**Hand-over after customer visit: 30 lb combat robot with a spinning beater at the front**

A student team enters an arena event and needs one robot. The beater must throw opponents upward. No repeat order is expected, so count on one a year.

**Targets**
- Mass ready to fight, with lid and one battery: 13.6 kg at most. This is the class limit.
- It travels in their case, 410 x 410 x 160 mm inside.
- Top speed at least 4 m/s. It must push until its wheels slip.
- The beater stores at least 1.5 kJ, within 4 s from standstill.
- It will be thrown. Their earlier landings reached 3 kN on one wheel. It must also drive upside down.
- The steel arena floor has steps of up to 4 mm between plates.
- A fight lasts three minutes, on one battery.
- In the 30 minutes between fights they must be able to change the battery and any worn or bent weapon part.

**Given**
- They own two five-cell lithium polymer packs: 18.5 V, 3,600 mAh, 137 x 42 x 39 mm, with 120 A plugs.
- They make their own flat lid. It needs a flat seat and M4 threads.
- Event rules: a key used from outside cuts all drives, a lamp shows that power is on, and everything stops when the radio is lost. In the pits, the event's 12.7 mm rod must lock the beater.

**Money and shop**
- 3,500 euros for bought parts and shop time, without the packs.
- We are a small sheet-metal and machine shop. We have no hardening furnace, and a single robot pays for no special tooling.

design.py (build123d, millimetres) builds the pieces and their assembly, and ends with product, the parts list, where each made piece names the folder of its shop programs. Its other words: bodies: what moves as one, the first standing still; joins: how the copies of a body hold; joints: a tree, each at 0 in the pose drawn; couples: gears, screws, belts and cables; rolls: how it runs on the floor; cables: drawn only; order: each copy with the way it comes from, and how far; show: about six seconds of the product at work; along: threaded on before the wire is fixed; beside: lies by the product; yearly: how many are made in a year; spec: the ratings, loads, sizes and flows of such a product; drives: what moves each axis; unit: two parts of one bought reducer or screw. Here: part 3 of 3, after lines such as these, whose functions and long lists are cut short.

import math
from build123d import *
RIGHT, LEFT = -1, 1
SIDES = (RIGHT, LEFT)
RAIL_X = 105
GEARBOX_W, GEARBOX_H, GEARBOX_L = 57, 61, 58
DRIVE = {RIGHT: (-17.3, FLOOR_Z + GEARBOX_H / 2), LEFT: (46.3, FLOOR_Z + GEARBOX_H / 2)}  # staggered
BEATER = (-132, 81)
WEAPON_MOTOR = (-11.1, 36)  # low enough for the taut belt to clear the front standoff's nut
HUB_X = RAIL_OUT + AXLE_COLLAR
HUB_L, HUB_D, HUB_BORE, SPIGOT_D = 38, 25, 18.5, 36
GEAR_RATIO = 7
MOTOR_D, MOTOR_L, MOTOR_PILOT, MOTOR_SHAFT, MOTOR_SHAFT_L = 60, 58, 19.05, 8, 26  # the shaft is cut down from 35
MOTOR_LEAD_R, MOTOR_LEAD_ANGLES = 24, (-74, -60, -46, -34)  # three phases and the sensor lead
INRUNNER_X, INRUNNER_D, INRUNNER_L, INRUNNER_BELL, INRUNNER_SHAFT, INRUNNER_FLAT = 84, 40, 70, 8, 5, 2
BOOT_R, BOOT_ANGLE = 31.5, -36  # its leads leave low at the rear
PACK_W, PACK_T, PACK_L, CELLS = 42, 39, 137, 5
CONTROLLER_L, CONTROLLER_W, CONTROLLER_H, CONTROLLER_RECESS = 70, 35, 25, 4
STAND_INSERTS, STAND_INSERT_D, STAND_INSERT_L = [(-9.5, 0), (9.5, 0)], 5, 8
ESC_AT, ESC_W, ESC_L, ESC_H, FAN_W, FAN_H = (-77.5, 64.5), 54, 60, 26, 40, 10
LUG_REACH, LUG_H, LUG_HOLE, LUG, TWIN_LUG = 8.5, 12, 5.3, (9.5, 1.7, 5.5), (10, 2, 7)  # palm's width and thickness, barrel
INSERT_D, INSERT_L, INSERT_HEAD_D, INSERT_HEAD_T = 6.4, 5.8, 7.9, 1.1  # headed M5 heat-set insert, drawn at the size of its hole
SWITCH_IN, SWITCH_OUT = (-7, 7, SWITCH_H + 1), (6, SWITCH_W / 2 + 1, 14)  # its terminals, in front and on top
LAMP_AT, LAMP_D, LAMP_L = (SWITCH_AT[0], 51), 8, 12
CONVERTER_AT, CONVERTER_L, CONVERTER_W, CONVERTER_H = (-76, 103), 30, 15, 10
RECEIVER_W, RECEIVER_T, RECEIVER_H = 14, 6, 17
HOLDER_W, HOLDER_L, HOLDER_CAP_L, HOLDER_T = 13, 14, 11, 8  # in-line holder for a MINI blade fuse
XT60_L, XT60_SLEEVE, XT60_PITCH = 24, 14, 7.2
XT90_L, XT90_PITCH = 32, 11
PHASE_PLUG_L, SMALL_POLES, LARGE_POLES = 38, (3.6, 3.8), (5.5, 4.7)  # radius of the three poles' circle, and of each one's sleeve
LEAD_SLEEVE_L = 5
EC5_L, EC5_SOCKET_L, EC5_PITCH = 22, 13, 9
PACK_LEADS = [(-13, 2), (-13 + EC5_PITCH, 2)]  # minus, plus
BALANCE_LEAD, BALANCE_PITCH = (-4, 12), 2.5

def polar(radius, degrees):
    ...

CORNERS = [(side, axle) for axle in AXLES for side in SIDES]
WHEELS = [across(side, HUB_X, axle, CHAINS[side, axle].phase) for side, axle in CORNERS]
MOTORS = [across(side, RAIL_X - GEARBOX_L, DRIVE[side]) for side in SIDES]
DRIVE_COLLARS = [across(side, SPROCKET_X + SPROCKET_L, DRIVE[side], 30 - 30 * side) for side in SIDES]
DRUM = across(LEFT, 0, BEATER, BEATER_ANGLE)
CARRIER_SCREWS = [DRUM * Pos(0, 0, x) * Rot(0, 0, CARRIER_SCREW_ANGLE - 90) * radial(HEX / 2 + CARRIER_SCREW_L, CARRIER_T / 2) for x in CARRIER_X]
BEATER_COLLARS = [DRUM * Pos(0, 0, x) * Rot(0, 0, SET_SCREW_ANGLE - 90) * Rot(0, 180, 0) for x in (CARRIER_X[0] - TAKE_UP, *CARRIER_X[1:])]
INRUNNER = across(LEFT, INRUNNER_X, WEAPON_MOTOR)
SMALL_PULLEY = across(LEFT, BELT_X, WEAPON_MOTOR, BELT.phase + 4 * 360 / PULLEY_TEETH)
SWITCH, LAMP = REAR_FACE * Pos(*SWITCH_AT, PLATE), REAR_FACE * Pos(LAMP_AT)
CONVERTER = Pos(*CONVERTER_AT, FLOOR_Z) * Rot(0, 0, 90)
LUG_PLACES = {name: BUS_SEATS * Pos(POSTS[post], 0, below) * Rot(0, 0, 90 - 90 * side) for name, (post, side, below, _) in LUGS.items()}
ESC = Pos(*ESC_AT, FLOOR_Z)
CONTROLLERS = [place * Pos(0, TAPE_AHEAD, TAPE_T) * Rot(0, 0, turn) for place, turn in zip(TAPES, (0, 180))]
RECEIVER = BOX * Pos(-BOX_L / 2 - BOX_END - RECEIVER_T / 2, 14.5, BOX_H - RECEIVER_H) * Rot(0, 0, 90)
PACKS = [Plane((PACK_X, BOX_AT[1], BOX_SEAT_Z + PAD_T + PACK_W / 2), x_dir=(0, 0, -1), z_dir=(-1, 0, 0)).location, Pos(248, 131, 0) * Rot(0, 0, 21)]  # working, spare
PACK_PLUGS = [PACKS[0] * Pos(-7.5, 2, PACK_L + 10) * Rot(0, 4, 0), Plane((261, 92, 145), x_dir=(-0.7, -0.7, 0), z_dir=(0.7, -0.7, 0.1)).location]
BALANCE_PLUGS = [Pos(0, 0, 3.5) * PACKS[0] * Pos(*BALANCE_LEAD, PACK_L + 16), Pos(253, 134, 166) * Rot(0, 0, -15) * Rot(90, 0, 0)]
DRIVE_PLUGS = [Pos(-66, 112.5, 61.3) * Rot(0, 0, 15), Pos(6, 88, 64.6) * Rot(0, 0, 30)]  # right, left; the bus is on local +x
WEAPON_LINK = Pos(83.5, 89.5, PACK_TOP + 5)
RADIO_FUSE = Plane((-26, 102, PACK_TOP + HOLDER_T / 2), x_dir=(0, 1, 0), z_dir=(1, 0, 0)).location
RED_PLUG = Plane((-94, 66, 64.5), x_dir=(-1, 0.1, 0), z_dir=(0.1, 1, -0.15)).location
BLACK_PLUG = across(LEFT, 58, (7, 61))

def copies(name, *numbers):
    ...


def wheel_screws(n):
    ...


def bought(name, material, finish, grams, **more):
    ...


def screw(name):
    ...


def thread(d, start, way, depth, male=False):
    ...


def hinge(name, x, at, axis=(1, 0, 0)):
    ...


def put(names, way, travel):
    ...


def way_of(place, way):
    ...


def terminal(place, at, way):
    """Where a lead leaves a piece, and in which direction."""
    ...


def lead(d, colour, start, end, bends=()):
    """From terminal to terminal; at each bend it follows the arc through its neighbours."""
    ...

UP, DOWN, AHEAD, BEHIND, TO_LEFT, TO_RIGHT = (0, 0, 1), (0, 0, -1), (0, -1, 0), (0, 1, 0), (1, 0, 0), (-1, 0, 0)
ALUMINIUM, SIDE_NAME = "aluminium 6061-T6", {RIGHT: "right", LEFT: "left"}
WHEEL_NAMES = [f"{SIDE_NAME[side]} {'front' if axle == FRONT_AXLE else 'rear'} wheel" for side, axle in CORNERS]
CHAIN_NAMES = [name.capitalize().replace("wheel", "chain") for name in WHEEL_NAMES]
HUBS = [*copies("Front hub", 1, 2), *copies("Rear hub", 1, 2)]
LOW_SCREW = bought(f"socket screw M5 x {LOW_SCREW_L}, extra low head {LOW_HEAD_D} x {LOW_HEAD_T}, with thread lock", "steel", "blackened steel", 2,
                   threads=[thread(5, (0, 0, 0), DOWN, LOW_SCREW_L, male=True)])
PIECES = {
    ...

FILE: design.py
    "Pulley screw": screw("ISO4026 M4x6"),
    "Weapon motor screw": screw("ISO10642 M4x10"),
    "Bracket screw": LOW_SCREW,
    "Rail screw": screw("ISO10642 M5x20"),
    "Gearbox screw": screw("ISO4762 M5x20"),
    "Axle screw": screw("ISO10642 M6x20"),
    "Standoff screw": screw("ISO4762 M6x20"),
    "Skirt screw": screw("ISO4762 M6x30"),
    "Link screw": screw("ISO4762 M6x20"),
    "Standoff bolt": screw("ISO4762 M6x75"),
    "Floor screw": screw("ISO10642 M4x12"),
    "Gearbox foot screw": screw("ISO10642 M5x12"),
    "Deck screw": LOW_SCREW,
    "Bus bolt": screw("ISO10642 M4x50"),
    "Post screw": {"bought": "ISO4762 M5x12", "finish": "zinc steel"},
    "Box screw": screw("ISO10642 M4x10"),
    "Switch screw": screw("ISO10642 M3x16"),
    "Weapon controller screw": screw("ISO10642 M3x10"),
    "Stand screw": screw("ISO10642 M4x12"),
    "Shelf screw": screw("ISO10642 M3x8"),
    "Stand insert": {"bought": f"INSERT M4x{STAND_INSERT_L}"},
    "Bus insert": bought(f"knurled brass heat-set insert M5 x {INSERT_L}, with a head {INSERT_HEAD_D} x {INSERT_HEAD_T}", "brass", "brass", 1.2,
                         threads=[thread(5, (0, 0, 0), DOWN, INSERT_HEAD_T + INSERT_L)]),
    "Post washer": bought("spring lock washer M5, DIN 127 B, 5.1 x 9.2 x 1.2", "zinc steel", "zinc steel", 0.4),
    "Bracket washer": {"bought": "ISO7089 M5"},
    "Skirt washer": {"bought": "ISO7089 M6"},
    "Bus washer": {"bought": "ISO7089 M4"},
    "Standoff nut": {"bought": "ISO10511 M6"},
    "Bus nut": {"bought": "ISO10511 M4"},
}

BODIES = {
    "frame": ["Floor-1"],
    "beater": ["Weapon shaft-1", "Beater pulley-1", *copies("Impact bar", 1, 2), *copies("Weapon bearing inner ring", 1, 2),
               *[c for name in ("Carrier", "Carrier screw", "Beater collar", "Beater collar screw") for c in copies(name, 1, 2, 3)]],
    "weapon rotor": ["Weapon motor rotor-1", "Motor pulley-1", "Pulley screw-1"],
    **{name: [HUBS[n - 1], *[f"{part}-{n}" for part in ("Tyre", "Wheel core", "Wheel bearing outer ring", "Main bearing outer ring")], *wheel_screws(n)]
       for n, name in enumerate(WHEEL_NAMES, 1)},
    **{f"{SIDE_NAME[side]} drive": [f"{name}-{n}" for name in ("Gearbox output", "Drive sprocket", "Drive collar", "Drive collar screw")] for n, side in enumerate(SIDES, 1)},
    **{f"{SIDE_NAME[side]} rotor": [f"Drive motor rotor-{n}", f"Gearbox sun-{n}"] for n, side in enumerate(SIDES, 1)},
}


def wheel_steps(n):
    """Builds wheel n aside."""
    out = way_of(WHEELS[n - 1], UP)
    small, main = ([f"{bearing} bearing {ring} ring-{n}" for ring in ("inner", "outer")] for bearing in ("Wheel", "Main"))
    return {"group": WHEEL_NAMES[n - 1], "steps": [
        {"put": [HUBS[n - 1]]}, put(small, [-v for v in out], 10), put(f"Bearing sleeve-{n}", out, 35), put(main, out, 15),
        put([f"Tyre-{n}", f"Wheel core-{n}"], out, 25), put(wheel_screws(n), out, 20)]}


def drive_steps(n, side):
    """Joins a motor to its gearbox, and screws both to the floor."""
    name = f"{SIDE_NAME[side]} gearmotor"
    return [{"group": name, "steps": [
        {"put": [f"Gearbox {part}-{n}" for part in ("case", "output", "sun")]},
        put([f"Drive motor {part}-{n}" for part in ("case", "stator", "sensor board", "rotor")], (-side, 0, 0), 35),
        put(copies("Drive motor screw", 2 * n - 1, 2 * n), (side, 0, 0), 65)]},
        put("@" + name, UP, 90), put(copies("Gearbox foot screw", 3 * n - 2, 3 * n - 1, 3 * n), DOWN, 20)]


def rail_steps(n, side):
    """Fits out a rail aside, then slides it over tabs, pilot and shafts."""
    name, out, inside = SIDE_NAME[side].capitalize() + " rail", (side, 0, 0), (-side, 0, 0)
    posts, screws = ((1, 3), copies("Axle screw", 1, 3, 5, 6)) if side == RIGHT else ((2,), [*copies("Axle screw", 2, 4), "Standoff screw-1"])
    return [{"group": name, "steps": [
        {"put": [name + "-1"]}, put([f"Weapon bearing {ring} ring-{n}" for ring in ("inner", "outer")], inside, 15),
        put([*copies("Axle", n, n + 2), *copies("Tapped standoff", *posts)], out, 15), put(screws, inside, 25)]},
        put("@" + name, out, 70), put([*copies("Rail screw", *range(5 * n - 4, 5 * n + 1)), *copies("Gearbox screw", 2 * n - 1, 2 * n)], out, 25)]


def side_steps(n, side):
    """Sprocket, wheels, chains, links and skirt of one side."""
    # Both loops are laid round the sprocket and the wheels on the bench; the three then slide onto shaft and axles together.
    out, seats, gear = (side, 0, 0), range(n, 9, 2), f"{SIDE_NAME[side]} running gear"
    skirt_screws = copies("Skirt screw", *[k for k in seats if k < 8]) + (["Link screw-1"] if side == LEFT else [])
    return [
        wheel_steps(n), wheel_steps(n + 2),
        {"group": gear, "steps": [{"put": [f"Drive sprocket-{n}"]}, *[step for k in (n, n + 2) for step in (
            {"put": [CHAIN_NAMES[k - 1] + "-1"], "in_place": "wound"}, put("@" + WHEEL_NAMES[k - 1], out, 55))]]},
        put("@" + gear, out, 55), put(f"Drive collar-{n}", out, 35), put(f"Drive collar screw-{n}", way_of(DRIVE_COLLARS[n - 1], BEHIND), 10),
        put(copies("Axle spacer", n, n + 2), out, 20), put([f"Front link-{n}", f"{SIDE_NAME[side].capitalize()} rear link-1"], out, 15),
        put(f"Through standoff-{n}", UP, 30), put(f"Skirt washer-{n + 8}", out, 10), put(f"Standoff bolt-{n}", out, 80), put(f"Standoff nut-{n}", (-side, 0, 0), 16),
        put(f"Skirt plate-{n}", out, 20), put(f"Skirt armour-{n}", out, 20), put(copies("Armour sleeve", *seats), out, 10),
        put(copies("Skirt washer", *seats), out, 10), put(skirt_screws, out, 35)]


# Screws in metal without a lock nut go in with medium thread locker; M6 to 6 N m, low heads to 2.5 N m, the bus nuts to 0.6 N m, the bus posts dry to 3 N m.
# The wheel screws bear on the plastic core: they go to 0.15 N m only, and their thread locker keeps them.
# The motor bracket stays forward, its screws slack, until belt and left rail are on; then it is drawn back to tension the belt.
# The battery straps are laid in the box's channels before it is screwed down, and are closed once the pack is in; it lifts straight out.
# The belt is changed by drawing the weapon shaft out sideways; a chain comes off with its side's wheels.
ORDER = [
    {"put": ["Floor-1"]},
    {"group": "bus", "steps": [
        {"put": ["Bus base-1"]}, put(copies("Bus insert", *range(1, 7)), UP, 25), put(copies("Fuse", 1, 2), UP, 20), put(copies("Bus bar", 1, 2), UP, 20)]},
    put("@bus", UP, 50), put(copies("Twin lug", 1, 2), UP, 30), put(copies("Lug", 1, 2, 3, 4), UP, 30),
    put(copies("Post washer", *range(1, 7)), UP, 25), put(copies("Post screw", *range(1, 7)), UP, 35), put("Bus cover-1", UP, 20),
    put(copies("Bus bolt", 1, 2), DOWN, 60), put(copies("Bus washer", 1, 2), UP, 15), put(copies("Bus nut", 1, 2), UP, 15),
    {"group": "tail", "steps": [
        {"put": ["Rear wall-1"]}, put("Main switch-1", AHEAD, 20), put([*copies("Switch screw", 1, 2), "Power lamp-1"], BEHIND, 20)]},
    put("@tail", BEHIND, 40), put("Front wall-1", UP, 30), put(copies("Floor screw", *range(1, 7)), DOWN, 20),
    *drive_steps(1, RIGHT),
    {"group": "weapon motor", "steps": [
        {"put": [f"Weapon motor {part}-1" for part in ("can", "front cap", "rear cap", "stator", "rotor")]}, put("Motor bracket-1", TO_LEFT, 25),
        put(copies("Weapon motor screw", 1, 2), TO_LEFT, 20), put("Motor pulley-1", TO_LEFT, 20), put("Pulley screw-1", way_of(SMALL_PULLEY, TO_LEFT), 12)]},
    put("@weapon motor", UP, 85), put(copies("Bracket washer", 1, 2), DOWN, 10), put(copies("Bracket screw", 1, 2), DOWN, 20),
    *drive_steps(2, LEFT), put("Controller shelf-1", UP, 40), put(copies("Shelf screw", 1, 2), BEHIND, 15),
    put([f"Weapon controller {part}-1" for part in ("case", "board", "fan", "guard")], UP, 70), put(copies("Weapon controller screw", 1, 2), DOWN, 15),
    {"group": "stand", "steps": [{"put": ["Controller stand-1"]}, put(copies("Stand insert", 1, 2), DOWN, 15)]},
    put("@stand", UP, 70), put(copies("Stand screw", 1, 2), DOWN, 20),
    {"group": "battery box", "steps": [
        {"put": ["Battery box-1"]}, {"put": copies("Battery strap", 1, 2), "in_place": "threaded"}, put("Receiver-1", TO_RIGHT, 15),
        put(copies("End pad", 1, 2), UP, 40), put(copies("Side pad", *range(1, 7)), UP, 40)]},
    put("@battery box", UP, 60), put(copies("Box screw", 1, 2, 3, 4), UP, 50), put("Converter-1", UP, 50),
    *rail_steps(1, RIGHT),
    # The broached carriers are locked on the shaft, which holds them in line while the bars are clamped flush with their arms and welded:
    # MIG, preheated, 8 mm fillets, end seams ground flush. The beater is then balanced on knife edges, by grinding the heavier bar's back.
    {"group": "beater", "steps": [
        {"put": ["Weapon shaft-1"]}, *[put(f"{name}-{n}", TO_RIGHT, 235) for n in (3, 2, 1) for name in ("Carrier", "Beater collar")],
        put(copies("Carrier screw", 1, 2, 3), way_of(CARRIER_SCREWS[0], UP), 25), put("Impact bar-2", way_of(DRUM, AHEAD), 30), put("Impact bar-1", way_of(DRUM, BEHIND), 30),
        put(copies("Beater collar screw", 1, 2, 3), way_of(BEATER_COLLARS[0], BEHIND), 12), put("Beater pulley-1", TO_LEFT, 45)]},
    put("@beater", TO_LEFT, 30), {"put": ["Belt-1"], "in_place": "threaded"},
    *rail_steps(2, LEFT), *side_steps(1, RIGHT), *side_steps(2, LEFT),
    put("Weapon phase plug-1", UP, 40), put("Deck-1", UP, 35), put(copies("Deck screw", *range(1, 7)), UP, 15),
    put(copies("Controller tape", 1, 2), UP, 15), *[put([f"Drive controller {part}-{n}" for part in ("case", "board", "sleeve")], UP, 30) for n in (1, 2)],
    {"group": "pack", "steps": [{"put": ["Battery-1", "Battery cap-1", "Balance plug-1", "Battery plug-1"]}, put("Battery socket-1", way_of(PACK_PLUGS[0], UP), 25)]},
    put("Battery pad-1", UP, 70), put("@pack", UP, 70), put("Battery guard-1", UP, 30), put(["Radio fuse-1", "Radio fuse cap-1"], UP, 30),
    *[put([f"Drive plug-{n}", *copies("Plug sleeve", 2 * n - 1, 2 * n)], UP, 30) for n in (1, 2)], put(["Weapon link-1", "Drive phase plug-1"], UP, 30),
    put(["Battery-2", "Battery cap-2", "Balance plug-2", "Battery plug-2"], UP, 30),
]

AWG10, AWG12, SIX_CORE, RIBBON, AWG22 = 5, 4.4, 3, 2, 1.6  # over the insulation
MINUS, PLUS = -1, 1


def on_pack(n, pole):
    return terminal(PACKS[n], (*PACK_LEADS[pole == PLUS], PACK_L), (0, -n, 1))


def on_pack_plug(n, pole):
    return terminal(PACK_PLUGS[n], (pole * EC5_PITCH / 2, 0, 0), DOWN)


def on_pack_socket(pole, aside=0):
    return terminal(PACK_PLUGS[0], (pole * EC5_PITCH / 2, aside, EC5_L + EC5_SOCKET_L), UP)


def on_lug(name, u=0, v=0):
    """Leads that share a barrel lie beside its middle."""
    return terminal(LUG_PLACES[name], (LUG_REACH + u, v, LUG_H), UP)


def on_drive_plug(n, end, pole):
    return terminal(DRIVE_PLUGS[n], (end * (XT60_L / 2 + XT60_SLEEVE), pole * XT60_PITCH / 2, 0), (end, 0, 0))


def on_link(pole):
    return terminal(WEAPON_LINK, (-XT90_L / 2, pole * XT90_PITCH / 2, 0), TO_RIGHT)


def on_controller(n, end, y, z=12):
    return terminal(CONTROLLERS[n], (end * (CONTROLLER_L / 2 - CONTROLLER_RECESS), y, z), (end, 0, 0))


def on_controller_sleeve(n, pole):
    return terminal(CONTROLLERS[n], (CONTROLLER_RECESS - CONTROLLER_L / 2 - LEAD_SLEEVE_L, 3.5 * pole, 10), TO_RIGHT)


def on_motor(n, k):
    return terminal(MOTORS[n], polar(MOTOR_LEAD_R, MOTOR_LEAD_ANGLES[k]) - Vector(0, 0, MOTOR_L), DOWN)


def on_phase_plug(place, poles, end, k):
    return terminal(place, polar(poles[0], 90 + 120 * k) + Vector(0, 0, end * PHASE_PLUG_L / 2), (0, 0, end))


def on_red_plug(end, k):
    return on_phase_plug(RED_PLUG, SMALL_POLES, end, k)


def on_black_plug(end, k):
    return on_phase_plug(BLACK_PLUG, LARGE_POLES, end, k)


def on_weapon_motor(k):
    return terminal(INRUNNER, polar(BOOT_R, BOOT_ANGLE) + polar(LARGE_POLES[0], 90 + 120 * k) + Vector(0, 0, INRUNNER_BELL - INRUNNER_L), UP)


def on_esc(x, y):
    return terminal(ESC, (x, y, ESC_H), UP)


def on_esc_phase(k):
    return terminal(ESC, (ESC_W / 2, 7 * k - 24, ESC_H / 2), TO_LEFT)


def on_receiver(port):
    """Port 0 takes the supply, 1 to 3 are the channels."""
    return terminal(RECEIVER, (3 * port - 4.5, 0, RECEIVER_H), UP)


def on_converter(end, x):
    return terminal(CONVERTER, (x, end * CONVERTER_L / 2, CONVERTER_H / 2), (0, end, 0))


def on_lamp(pole):
    return terminal(LAMP, (-2 * pole, 0, LAMP_L), UP)


def on_radio_fuse(end):
    return terminal(RADIO_FUSE, (3 * end, 0, HOLDER_L), UP)


def balance_leads(n, bends=()):
    """One from each tap between the cells, and one from each end of the pack."""
    return [lead(AWG22, "black", terminal(PACKS[n] * Pos(BALANCE_LEAD), (0.7 * x, 0, PACK_L), UP), terminal(BALANCE_PLUGS[n], (x, 0, 0), DOWN),
                 [Vector(at) + Vector(x, 0) for at in bends]) for x in ((k - CELLS / 2) * BALANCE_PITCH for k in range(CELLS + 1))]


# Supply rails
#   18.5 V, 120 A at most: the pack (216 A), through its EC5 plug (120 A) and the main switch to the feed bar. The switch cuts every drive.
#     The controllers' limits add up to 60 + 30 + 30 A; they are reached only while the beater spins up, for about 2.5 s.
#     The pack has no guard circuit of its own: the weapon controller stops the beater at 3.2 V a cell, and the pack is charged outside.
#   18.5 V, 60 A: the feed bar, through the weapon's 60 A fuse and the weapon link (90 A), to the weapon controller.
#     It is set to 60 A from the supply and 142 A in the phases; the torque falls off above 40 % of full speed.
#     With the link's loop out or this fuse blown, only the beater is dead: the robot still drives.
#   18.5 V, 30 A each: the feed bar, through the drives' 60 A fuse and an XT60 plug (60 A), to each drive controller.
#   18.5 V, 2 A: the feed bar, through the radio fuse, to the converter.
#   18.5 V, 1 A: the main switch's output, through the fuse in the lamp's own lead, to the power lamp.
#   5 V, 3 A: the converter to the receiver, whenever the main switch is on.
# Drivers and inputs
#   Right and left drive motor: three phases and a six-core Hall sensor lead to its own drive controller, which also brakes it.
#     The phases go colour to colour on both sides, as the Hall sensors ask; the left side is reversed in its controller.
#   Weapon motor: three AWG10 phases, through 6.5 mm bullets, to the weapon controller, whose fan is wired inside it.
#   Receiver: channel 1 weapon, 2 right drive, 3 left drive, each as signal and ground; when the radio is lost, all three go to zero.
#   Power lamp: lit while the switch is on, even with the radio fuse blown; only its minus comes from the converter's input.
# Signal and sensor leads and the 5 V pair are each drawn as one round core, without their small plugs; the lamp's red lead is drawn without its fuse
CABLES = [
    # The packs' own leads
    lead(AWG10, "red", on_pack(0, PLUS), on_pack_plug(0, PLUS)),
    lead(AWG10, "black", on_pack(0, MINUS), on_pack_plug(0, MINUS)),
    lead(AWG10, "red", on_pack(1, PLUS), on_pack_plug(1, PLUS), [(247, 119, 143), (249, 110, 143), (250, 104, 143)]),
    lead(AWG10, "black", on_pack(1, MINUS), on_pack_plug(1, MINUS), [(241, 118, 146), (248, 110, 148)]),
    *balance_leads(0), *balance_leads(1, [(249, 149, 154), (255, 145, 164)]),
    # Pack to bus
    lead(AWG10, "red", on_pack_socket(PLUS), terminal(SWITCH, SWITCH_IN, UP), [(-93.5, 104, 38), (-98.5, 110, 39.5)]),
    lead(AWG10, "red", terminal(SWITCH, SWITCH_OUT, BEHIND), on_lug("feed"), [(-85, 126, 54.5), (-80, 125.5, 59.5), (-73.5, 125, 62), (-65, 125, 62), (-56, 126.5, 60.5), (-45, 129.5, 61.5), (-37.5, 131.5, 61), (-30, 133.5, 58), (-24, 135, 51.5)]),
    lead(AWG10, "black", on_pack_socket(MINUS), on_lug("pack minus"), [(-97, 106, 47.5), (-102, 116, 51), (-101, 125, 54.5), (-65.5, 142, 59.5), (-41, 142, 57), (-10, 142.5, 52.5), (21, 142, 47.5), (43, 142, 54.5), (51.5, 142.5, 58), (59.5, 141.5, 59.5), (67.5, 139.5, 58), (74, 137, 52.5)]),
    # Radio and lamp
    lead(AWG22, "red", on_lug("feed", 0, 3.3), on_radio_fuse(1), [(-3, 119.5, 63.5), (-2, 113.5, 62)]),
    lead(AWG22, "red", on_radio_fuse(-1), on_converter(1, 2), [(-6.5, 96.5, 65), (-6, 93.5, 67.5), (-15.5, 85, 70), (-53.5, 80, 61.5), (-89.5, 88.5, 50)]),
    lead(AWG22, "black", on_pack_socket(MINUS, 3.4), on_converter(1, -2), [(-103.5, 99.5, 30)]),
    lead(AWG22, "red", terminal(SWITCH, Vector(SWITCH_OUT) + Vector(0, 0, 3.3), BEHIND), on_lamp(PLUS), [(-90, 119.5, 49.5), (-95, 118, 49)]),
    lead(AWG22, "black", on_converter(1, -5), on_lamp(MINUS), [(-102, 102.5, 18), (-93, 117.5, 43.5)]),
    lead(RIBBON, "red", on_converter(-1, 0), on_receiver(0), [(-52.5, 108, 15), (-52.5, 120, 17.5), (-67.5, 126.5, 22.5), (-72.5, 125.5, 24.5), (-87, 112.5, 42.5), (-86, 110.5, 47.5)]),
    # Right drive
    lead(AWG12, "red", on_lug("drives", -2.2), on_drive_plug(0, 1, PLUS), [(19.5, 135, 52.5), (11.5, 134, 59), (-9.5, 132, 61.5)]),
    lead(AWG12, "black", on_lug("drives minus", 2.2), on_drive_plug(0, 1, MINUS), [(36.5, 132.5, 56), (31, 130.5, 60.5), (23.5, 126.5, 62.5), (17.5, 122, 62.5), (10.5, 116, 63.5), (-2.5, 110.5, 65), (-18.5, 113, 63), (-26, 115, 62)]),
    lead(AWG12, "red", on_drive_plug(0, -1, PLUS), on_controller_sleeve(0, PLUS), [(-98.5, 105.5, 60.5), (-102, 99.5, 58.5), (-102.5, 93, 56), (-101, 86.5, 54.5), (-98.5, 79, 54), (-98, 70, 55), (-100, 61.5, 56), (-101, 54, 57.5), (-99.5, 47, 59.5), (-94.5, 41, 61.5)]),
    lead(AWG12, "black", on_drive_plug(0, -1, MINUS), on_controller_sleeve(0, MINUS), [(-97, 98.5, 61), (-101, 92.5, 60.5), (-102.5, 85, 59), (-102.5, 78.5, 56.5), (-102.5, 71.5, 53.5), (-102, 54, 52.5), (-102.5, 47, 55), (-101, 40, 58), (-96.5, 34.5, 60.5)]),
    lead(AWG12, "red", on_controller(0, 1, 5), on_motor(0, 0), [(-3.5, 24.5, 67.5), (16, 20, 68), (21.5, 15.5, 68), (25.5, 7, 67.5), (25, -1, 65.5), (19.5, -8, 63.5)]),
    lead(AWG12, "black", on_controller(0, 1, 0), on_motor(0, 1), [(-9.5, 23.5, 63), (9, 18, 57.5), (41.5, 14, 69), (56, 14, 77), (86, 9, 77.5), (91.5, -2, 68.5), (88, -8.5, 62.5), (50, -14, 59), (22.5, -6, 59)]),
    lead(AWG12, "white", on_controller(0, 1, -5), on_motor(0, 2), [(-6.5, 18, 64.5), (26, 20.5, 63.5), (56, 14.5, 70), (62, 15.5, 74), (71, 15.5, 76), (79, 12, 75), (84, 5.5, 71.5), (83.5, -3, 65.5), (79, -7.5, 61.5), (72, -10, 59), (61.5, -10, 58.5), (49.5, -7, 59)]),
    lead(SIX_CORE, "black", on_controller(0, 1, 0, 19), on_motor(0, 3), [(-6, 30, 69), (32, 23, 62), (32.5, 15, 55.5)]),
    # Left drive
    lead(AWG12, "red", on_lug("drives", 2.2), on_drive_plug(1, 1, PLUS), [(28.5, 133, 50.5), (31, 128.5, 56), (33.5, 122.5, 61), (34, 116, 63.5), (32, 109.5, 64.5)]),
    lead(AWG12, "black", on_lug("drives minus", -2.2), on_drive_plug(1, 1, MINUS), [(44.5, 134.5, 49.5), (42.5, 131.5, 54.5), (39.5, 126, 59), (39, 117.5, 63.5), (38.5, 110.5, 65), (36, 103.5, 65)]),
    lead(AWG12, "red", on_drive_plug(1, -1, PLUS), on_controller_sleeve(1, PLUS), [(-26, 68, 66.5), (-26, 61, 69), (-23, 54.5, 71.5), (-16.5, 47.5, 74.5), (-4, 28.5, 78), (34, 19.5, 79), (72.5, 20, 77.5), (88, 12, 72), (101.5, -10, 63), (102.5, -17.5, 64.5), (101, -24, 67.5), (96.5, -29, 70.5)]),
    lead(AWG12, "black", on_drive_plug(1, -1, MINUS), on_controller_sleeve(1, MINUS), [(-20, 66.5, 65), (-22, 59.5, 66), (-20.5, 52.5, 67.5), (-16, 46.5, 69.5), (-10.5, 42.5, 72), (-5, 38.5, 75.5), (17.5, 29, 77), (54.5, 28.5, 77), (88.5, 17, 75.5), (102, -4, 68), (102.5, -11, 68), (100, -18.5, 69.5), (95, -23, 71)]),
    lead(AWG12, "red", on_controller(1, 1, 5), on_red_plug(-1, 0), [(-15.5, -30.5, 78.5), (-51.5, -18, 80.5), (-81.5, 5.5, 81), (-96.5, 39.5, 72.5)]),
    lead(AWG12, "black", on_controller(1, 1, 0), on_red_plug(-1, 1), [(-20.5, -24.5, 78.5), (-54, -12, 76.5), (-86.5, 8, 76)]),
    lead(AWG12, "white", on_controller(1, 1, -5), on_red_plug(-1, 2), [(-17.5, -21.5, 81.5), (-49.5, -18.5, 85.5), (-79, -5.5, 82), (-93.5, 11, 76)]),
    lead(AWG12, "red", on_red_plug(1, 0), on_motor(1, 0), [(-85, 97.5, 65), (-75.5, 101, 66), (-59.5, 96.5, 65), (-41.5, 68, 46.5), (-39, 63, 40.5)]),
    lead(AWG12, "black", on_red_plug(1, 1), on_motor(1, 1), [(-81.5, 97.5, 55.5), (-57, 100.5, 59.5), (-50.5, 96, 60.5), (-35.5, 68, 43), (-33, 63.5, 36.5)]),
    lead(AWG12, "white", on_red_plug(1, 2), on_motor(1, 2), [(-92.5, 92, 59.5), (-87, 96.5, 60), (-79.5, 98, 61), (-71.5, 96, 62), (-64.5, 91.5, 62), (-50, 75, 52), (-43.5, 70.5, 42.5)]),
    lead(SIX_CORE, "black", on_controller(1, 1, 0, 19), on_motor(1, 3), [(-5.5, 2.5, 78.5), (-12.5, 40.5, 68.5), (-27, 61.5, 40)]),
    # Weapon
    lead(AWG10, "yellow", on_lug("weapon"), on_link(PLUS), [(-62.5, 136, 55), (-55.5, 136.5, 59), (-38, 138, 60), (-2.5, 140, 57), (38.5, 134, 61), (52.5, 102.5, 64.5), (58.5, 97.5, 64)]),
    lead(AWG10, "red", on_link(MINUS), on_esc(23.5, 2), [(29.5, 78, 62), (-8.5, 74, 58), (-45, 68.5, 53.5)]),
    lead(AWG10, "black", on_lug("weapon minus"), on_esc(23.5, 9), [(58, 136, 52), (52, 137, 58), (44.5, 139, 60), (37.5, 141, 59), (30, 142.5, 56), (9, 137, 50), (-31.5, 138, 49.5), (-45.5, 104.5, 55), (-47, 96, 55.5), (-51.5, 82, 51.5), (-53.5, 76, 45)]),
    lead(AWG10, "red", on_esc_phase(0), on_black_plug(-1, 0), [(-23, 22.5, 43), (-19, 18.5, 49), (-3, 11.5, 63), (7, 11.5, 65), (25, 9.5, 63)]),
    lead(AWG10, "black", on_esc_phase(1), on_black_plug(-1, 1), [(-20.5, 27, 37.5), (-12.5, 16.5, 48.5), (7.5, 7.5, 61.5)]),
    lead(AWG10, "white", on_esc_phase(2), on_black_plug(-1, 2), [(-33.5, 48.5, 28), (-28.5, 43.5, 32.5), (-11.5, 20, 58), (24, 11, 58)]),
    lead(AWG10, "red", on_black_plug(1, 0), on_weapon_motor(0), [(92.5, 11, 60.5), (97.5, 14.5, 53.5), (102.5, 14.5, 39.5), (79.5, 14.5, 12.5), (68, 13, 14), (48, 10, 18.5)]),
    lead(AWG10, "black", on_black_plug(1, 1), on_weapon_motor(1), [(85.5, 4, 57.5), (94.5, 9, 51.5), (97.5, 13, 39.5), (96, 13.5, 32), (82.5, 13, 19), (62, 4.5, 14.5)]),
    lead(AWG10, "white", on_black_plug(1, 2), on_weapon_motor(2), [(86, 12.5, 55.5), (91, 13.5, 50), (93, 15, 41), (90.5, 15, 32.5), (76.5, 14, 22.5), (57.5, 13.5, 22.5)]),
    # Signal leads
    lead(RIBBON, "#e0704a", on_receiver(1), on_esc(-23.5, -4), [(-92, 108.5, 53.5), (-93.5, 103, 53.5), (-97, 91, 52.5)]),
    lead(RIBBON, "white", on_receiver(2), on_controller(0, -1, -5, 19), [(-74.5, 125, 57.5), (-78.5, 123.5, 56.5), (-98, 109, 63.5), (-103, 72.5, 70.5), (-96, 44.5, 75.5)]),
    lead(RIBBON, "white", on_receiver(3), on_controller(1, -1, -5, 19), [(-14.5, 127.5, 60), (-42.5, 102, 66.5), (-23.5, 67, 72), (12, 48.5, 76), (50.5, 37, 77.5), (86, 17.5, 80.5)]),
]

product = {
    "name": "30 lb combat robot with a front beater",
    "yearly": 1,
    "pieces": PIECES,
    "bodies": BODIES,
    "joins": [
        # The weld beads are not drawn
        *[[bar, carrier, "weld"] for bar in copies("Impact bar", 1, 2) for carrier in copies("Carrier", 1, 2, 3)],
        *[[f"{bearing} bearing outer ring-{n}", name, "press"] for n, name in enumerate(HUBS, 1) for bearing in ("Wheel", "Main")],
        *[[insert, "Bus base-1", "press"] for insert in copies("Bus insert", *range(1, 7))],
        *[[insert, "Controller stand-1", "press"] for insert in copies("Stand insert", 1, 2)],
        ["Weapon bearing outer ring-1", "Right rail-1", "press"], ["Weapon bearing outer ring-2", "Left rail-1", "press"],
        *[[f"Controller tape-{n}", other, "glue"] for n, seat in ((1, "Controller stand-1"), (2, "Controller shelf-1")) for other in (seat, f"Drive controller case-{n}")],
        *[[f"Battery cap-{n}", f"Battery-{n}", "glue"] for n in (1, 2)],
        *[[name, "Battery box-1", "glue"] for name in ("Receiver-1", "Battery pad-1", *copies("End pad", 1, 2), *copies("Side pad", *range(1, 7)))],
        ["Converter-1", "Floor-1", "glue"],
        *[[strap, other, "tie"] for strap in copies("Battery strap", 1, 2) for other in ("Battery-1", "Battery guard-1", "Battery box-1")],
        ["Battery socket-1", "Battery plug-1", "press"],
    ],
    "joints": [
        hinge("beater", 0, BEATER, TO_RIGHT),  # its leading face rises
        hinge("weapon rotor", INRUNNER_X, WEAPON_MOTOR, TO_RIGHT),
        *[hinge(name, side * (HUB_X + HUB_L / 2), axle) for name, (side, axle) in zip(WHEEL_NAMES, CORNERS)],
        *[hinge(f"{SIDE_NAME[side]} {name}", side * x, DRIVE[side]) for side in SIDES for name, x in (("drive", RAIL_X), ("rotor", RAIL_X - GEARBOX_L))],
    ],
    # Power runs from rotor to gearbox, chain and wheel, and from rotor to belt and beater; each is listed from the driven axis back
    "couples": [
        {"follows": "weapon rotor", "drive": "beater", "between": ["Motor pulley-1", "Beater pulley-1"], "belt": "Belt-1"},
        *[couple for n, side in enumerate(SIDES, 1) for couple in (
            {"follows": f"{SIDE_NAME[side]} drive", "drive": WHEEL_NAMES[n + 1], "between": [f"Drive sprocket-{n}", f"Rear hub-{n}"], "belt": CHAIN_NAMES[n + 1] + "-1"},
            {"follows": WHEEL_NAMES[n - 1], "drive": f"{SIDE_NAME[side]} drive", "between": [f"Front hub-{n}", f"Drive sprocket-{n}"], "belt": CHAIN_NAMES[n - 1] + "-1"},
            {"follows": f"{SIDE_NAME[side]} rotor", "drive": f"{SIDE_NAME[side]} drive", "ratio": GEAR_RATIO, "between": [f"Gearbox sun-{n}", f"Gearbox output-{n}"], "unit": True})],
    ],
    # Wheels: 0.0202 N m/A at 40 and 80 A, through 7 x 16/15 at 90 %; 8750 rpm at the motor.
    # Beater: 0.00637 N m/A at 97 and 142 A, through 28.5/11.1 at 95 %; 27750 rpm at the motor.
    "drives": [
        {"joint": "beater", "by": ["Weapon motor stator-1", "Weapon motor rotor-1"], "rated": 1.5, "peak": 2.2, "speed": 65000},
        *[{"joint": WHEEL_NAMES[n + 1], "by": [f"Drive motor stator-{n}", f"Drive motor rotor-{n}"], "rated": 5.4, "peak": 10.8, "speed": 7000} for n in (1, 2)],
    ],
    "rolls": {"along": list(AHEAD), "wheels": [[name, f"Tyre-{n}"] for n, name in enumerate(WHEEL_NAMES, 1)]},
    "beside": ["Battery-2", "Battery cap-2"],
    "cables": CABLES,
    "order": ORDER,
    "show": [
        {"move": {"beater": 540}, "seconds": 1.5},
        {"move": {"beater": 1980, "roll": 260}, "seconds": 2, "steady": True},
        {"move": {"beater": 3240, "roll": 0}, "seconds": 2, "steady": True},
        {"move": {"beater": 3600}, "seconds": 1},
    ],
    "spec": {"grams": 13000, "volts": 18.5},  # the mass is that of the robot ready to fight, with its lid and wiring
}
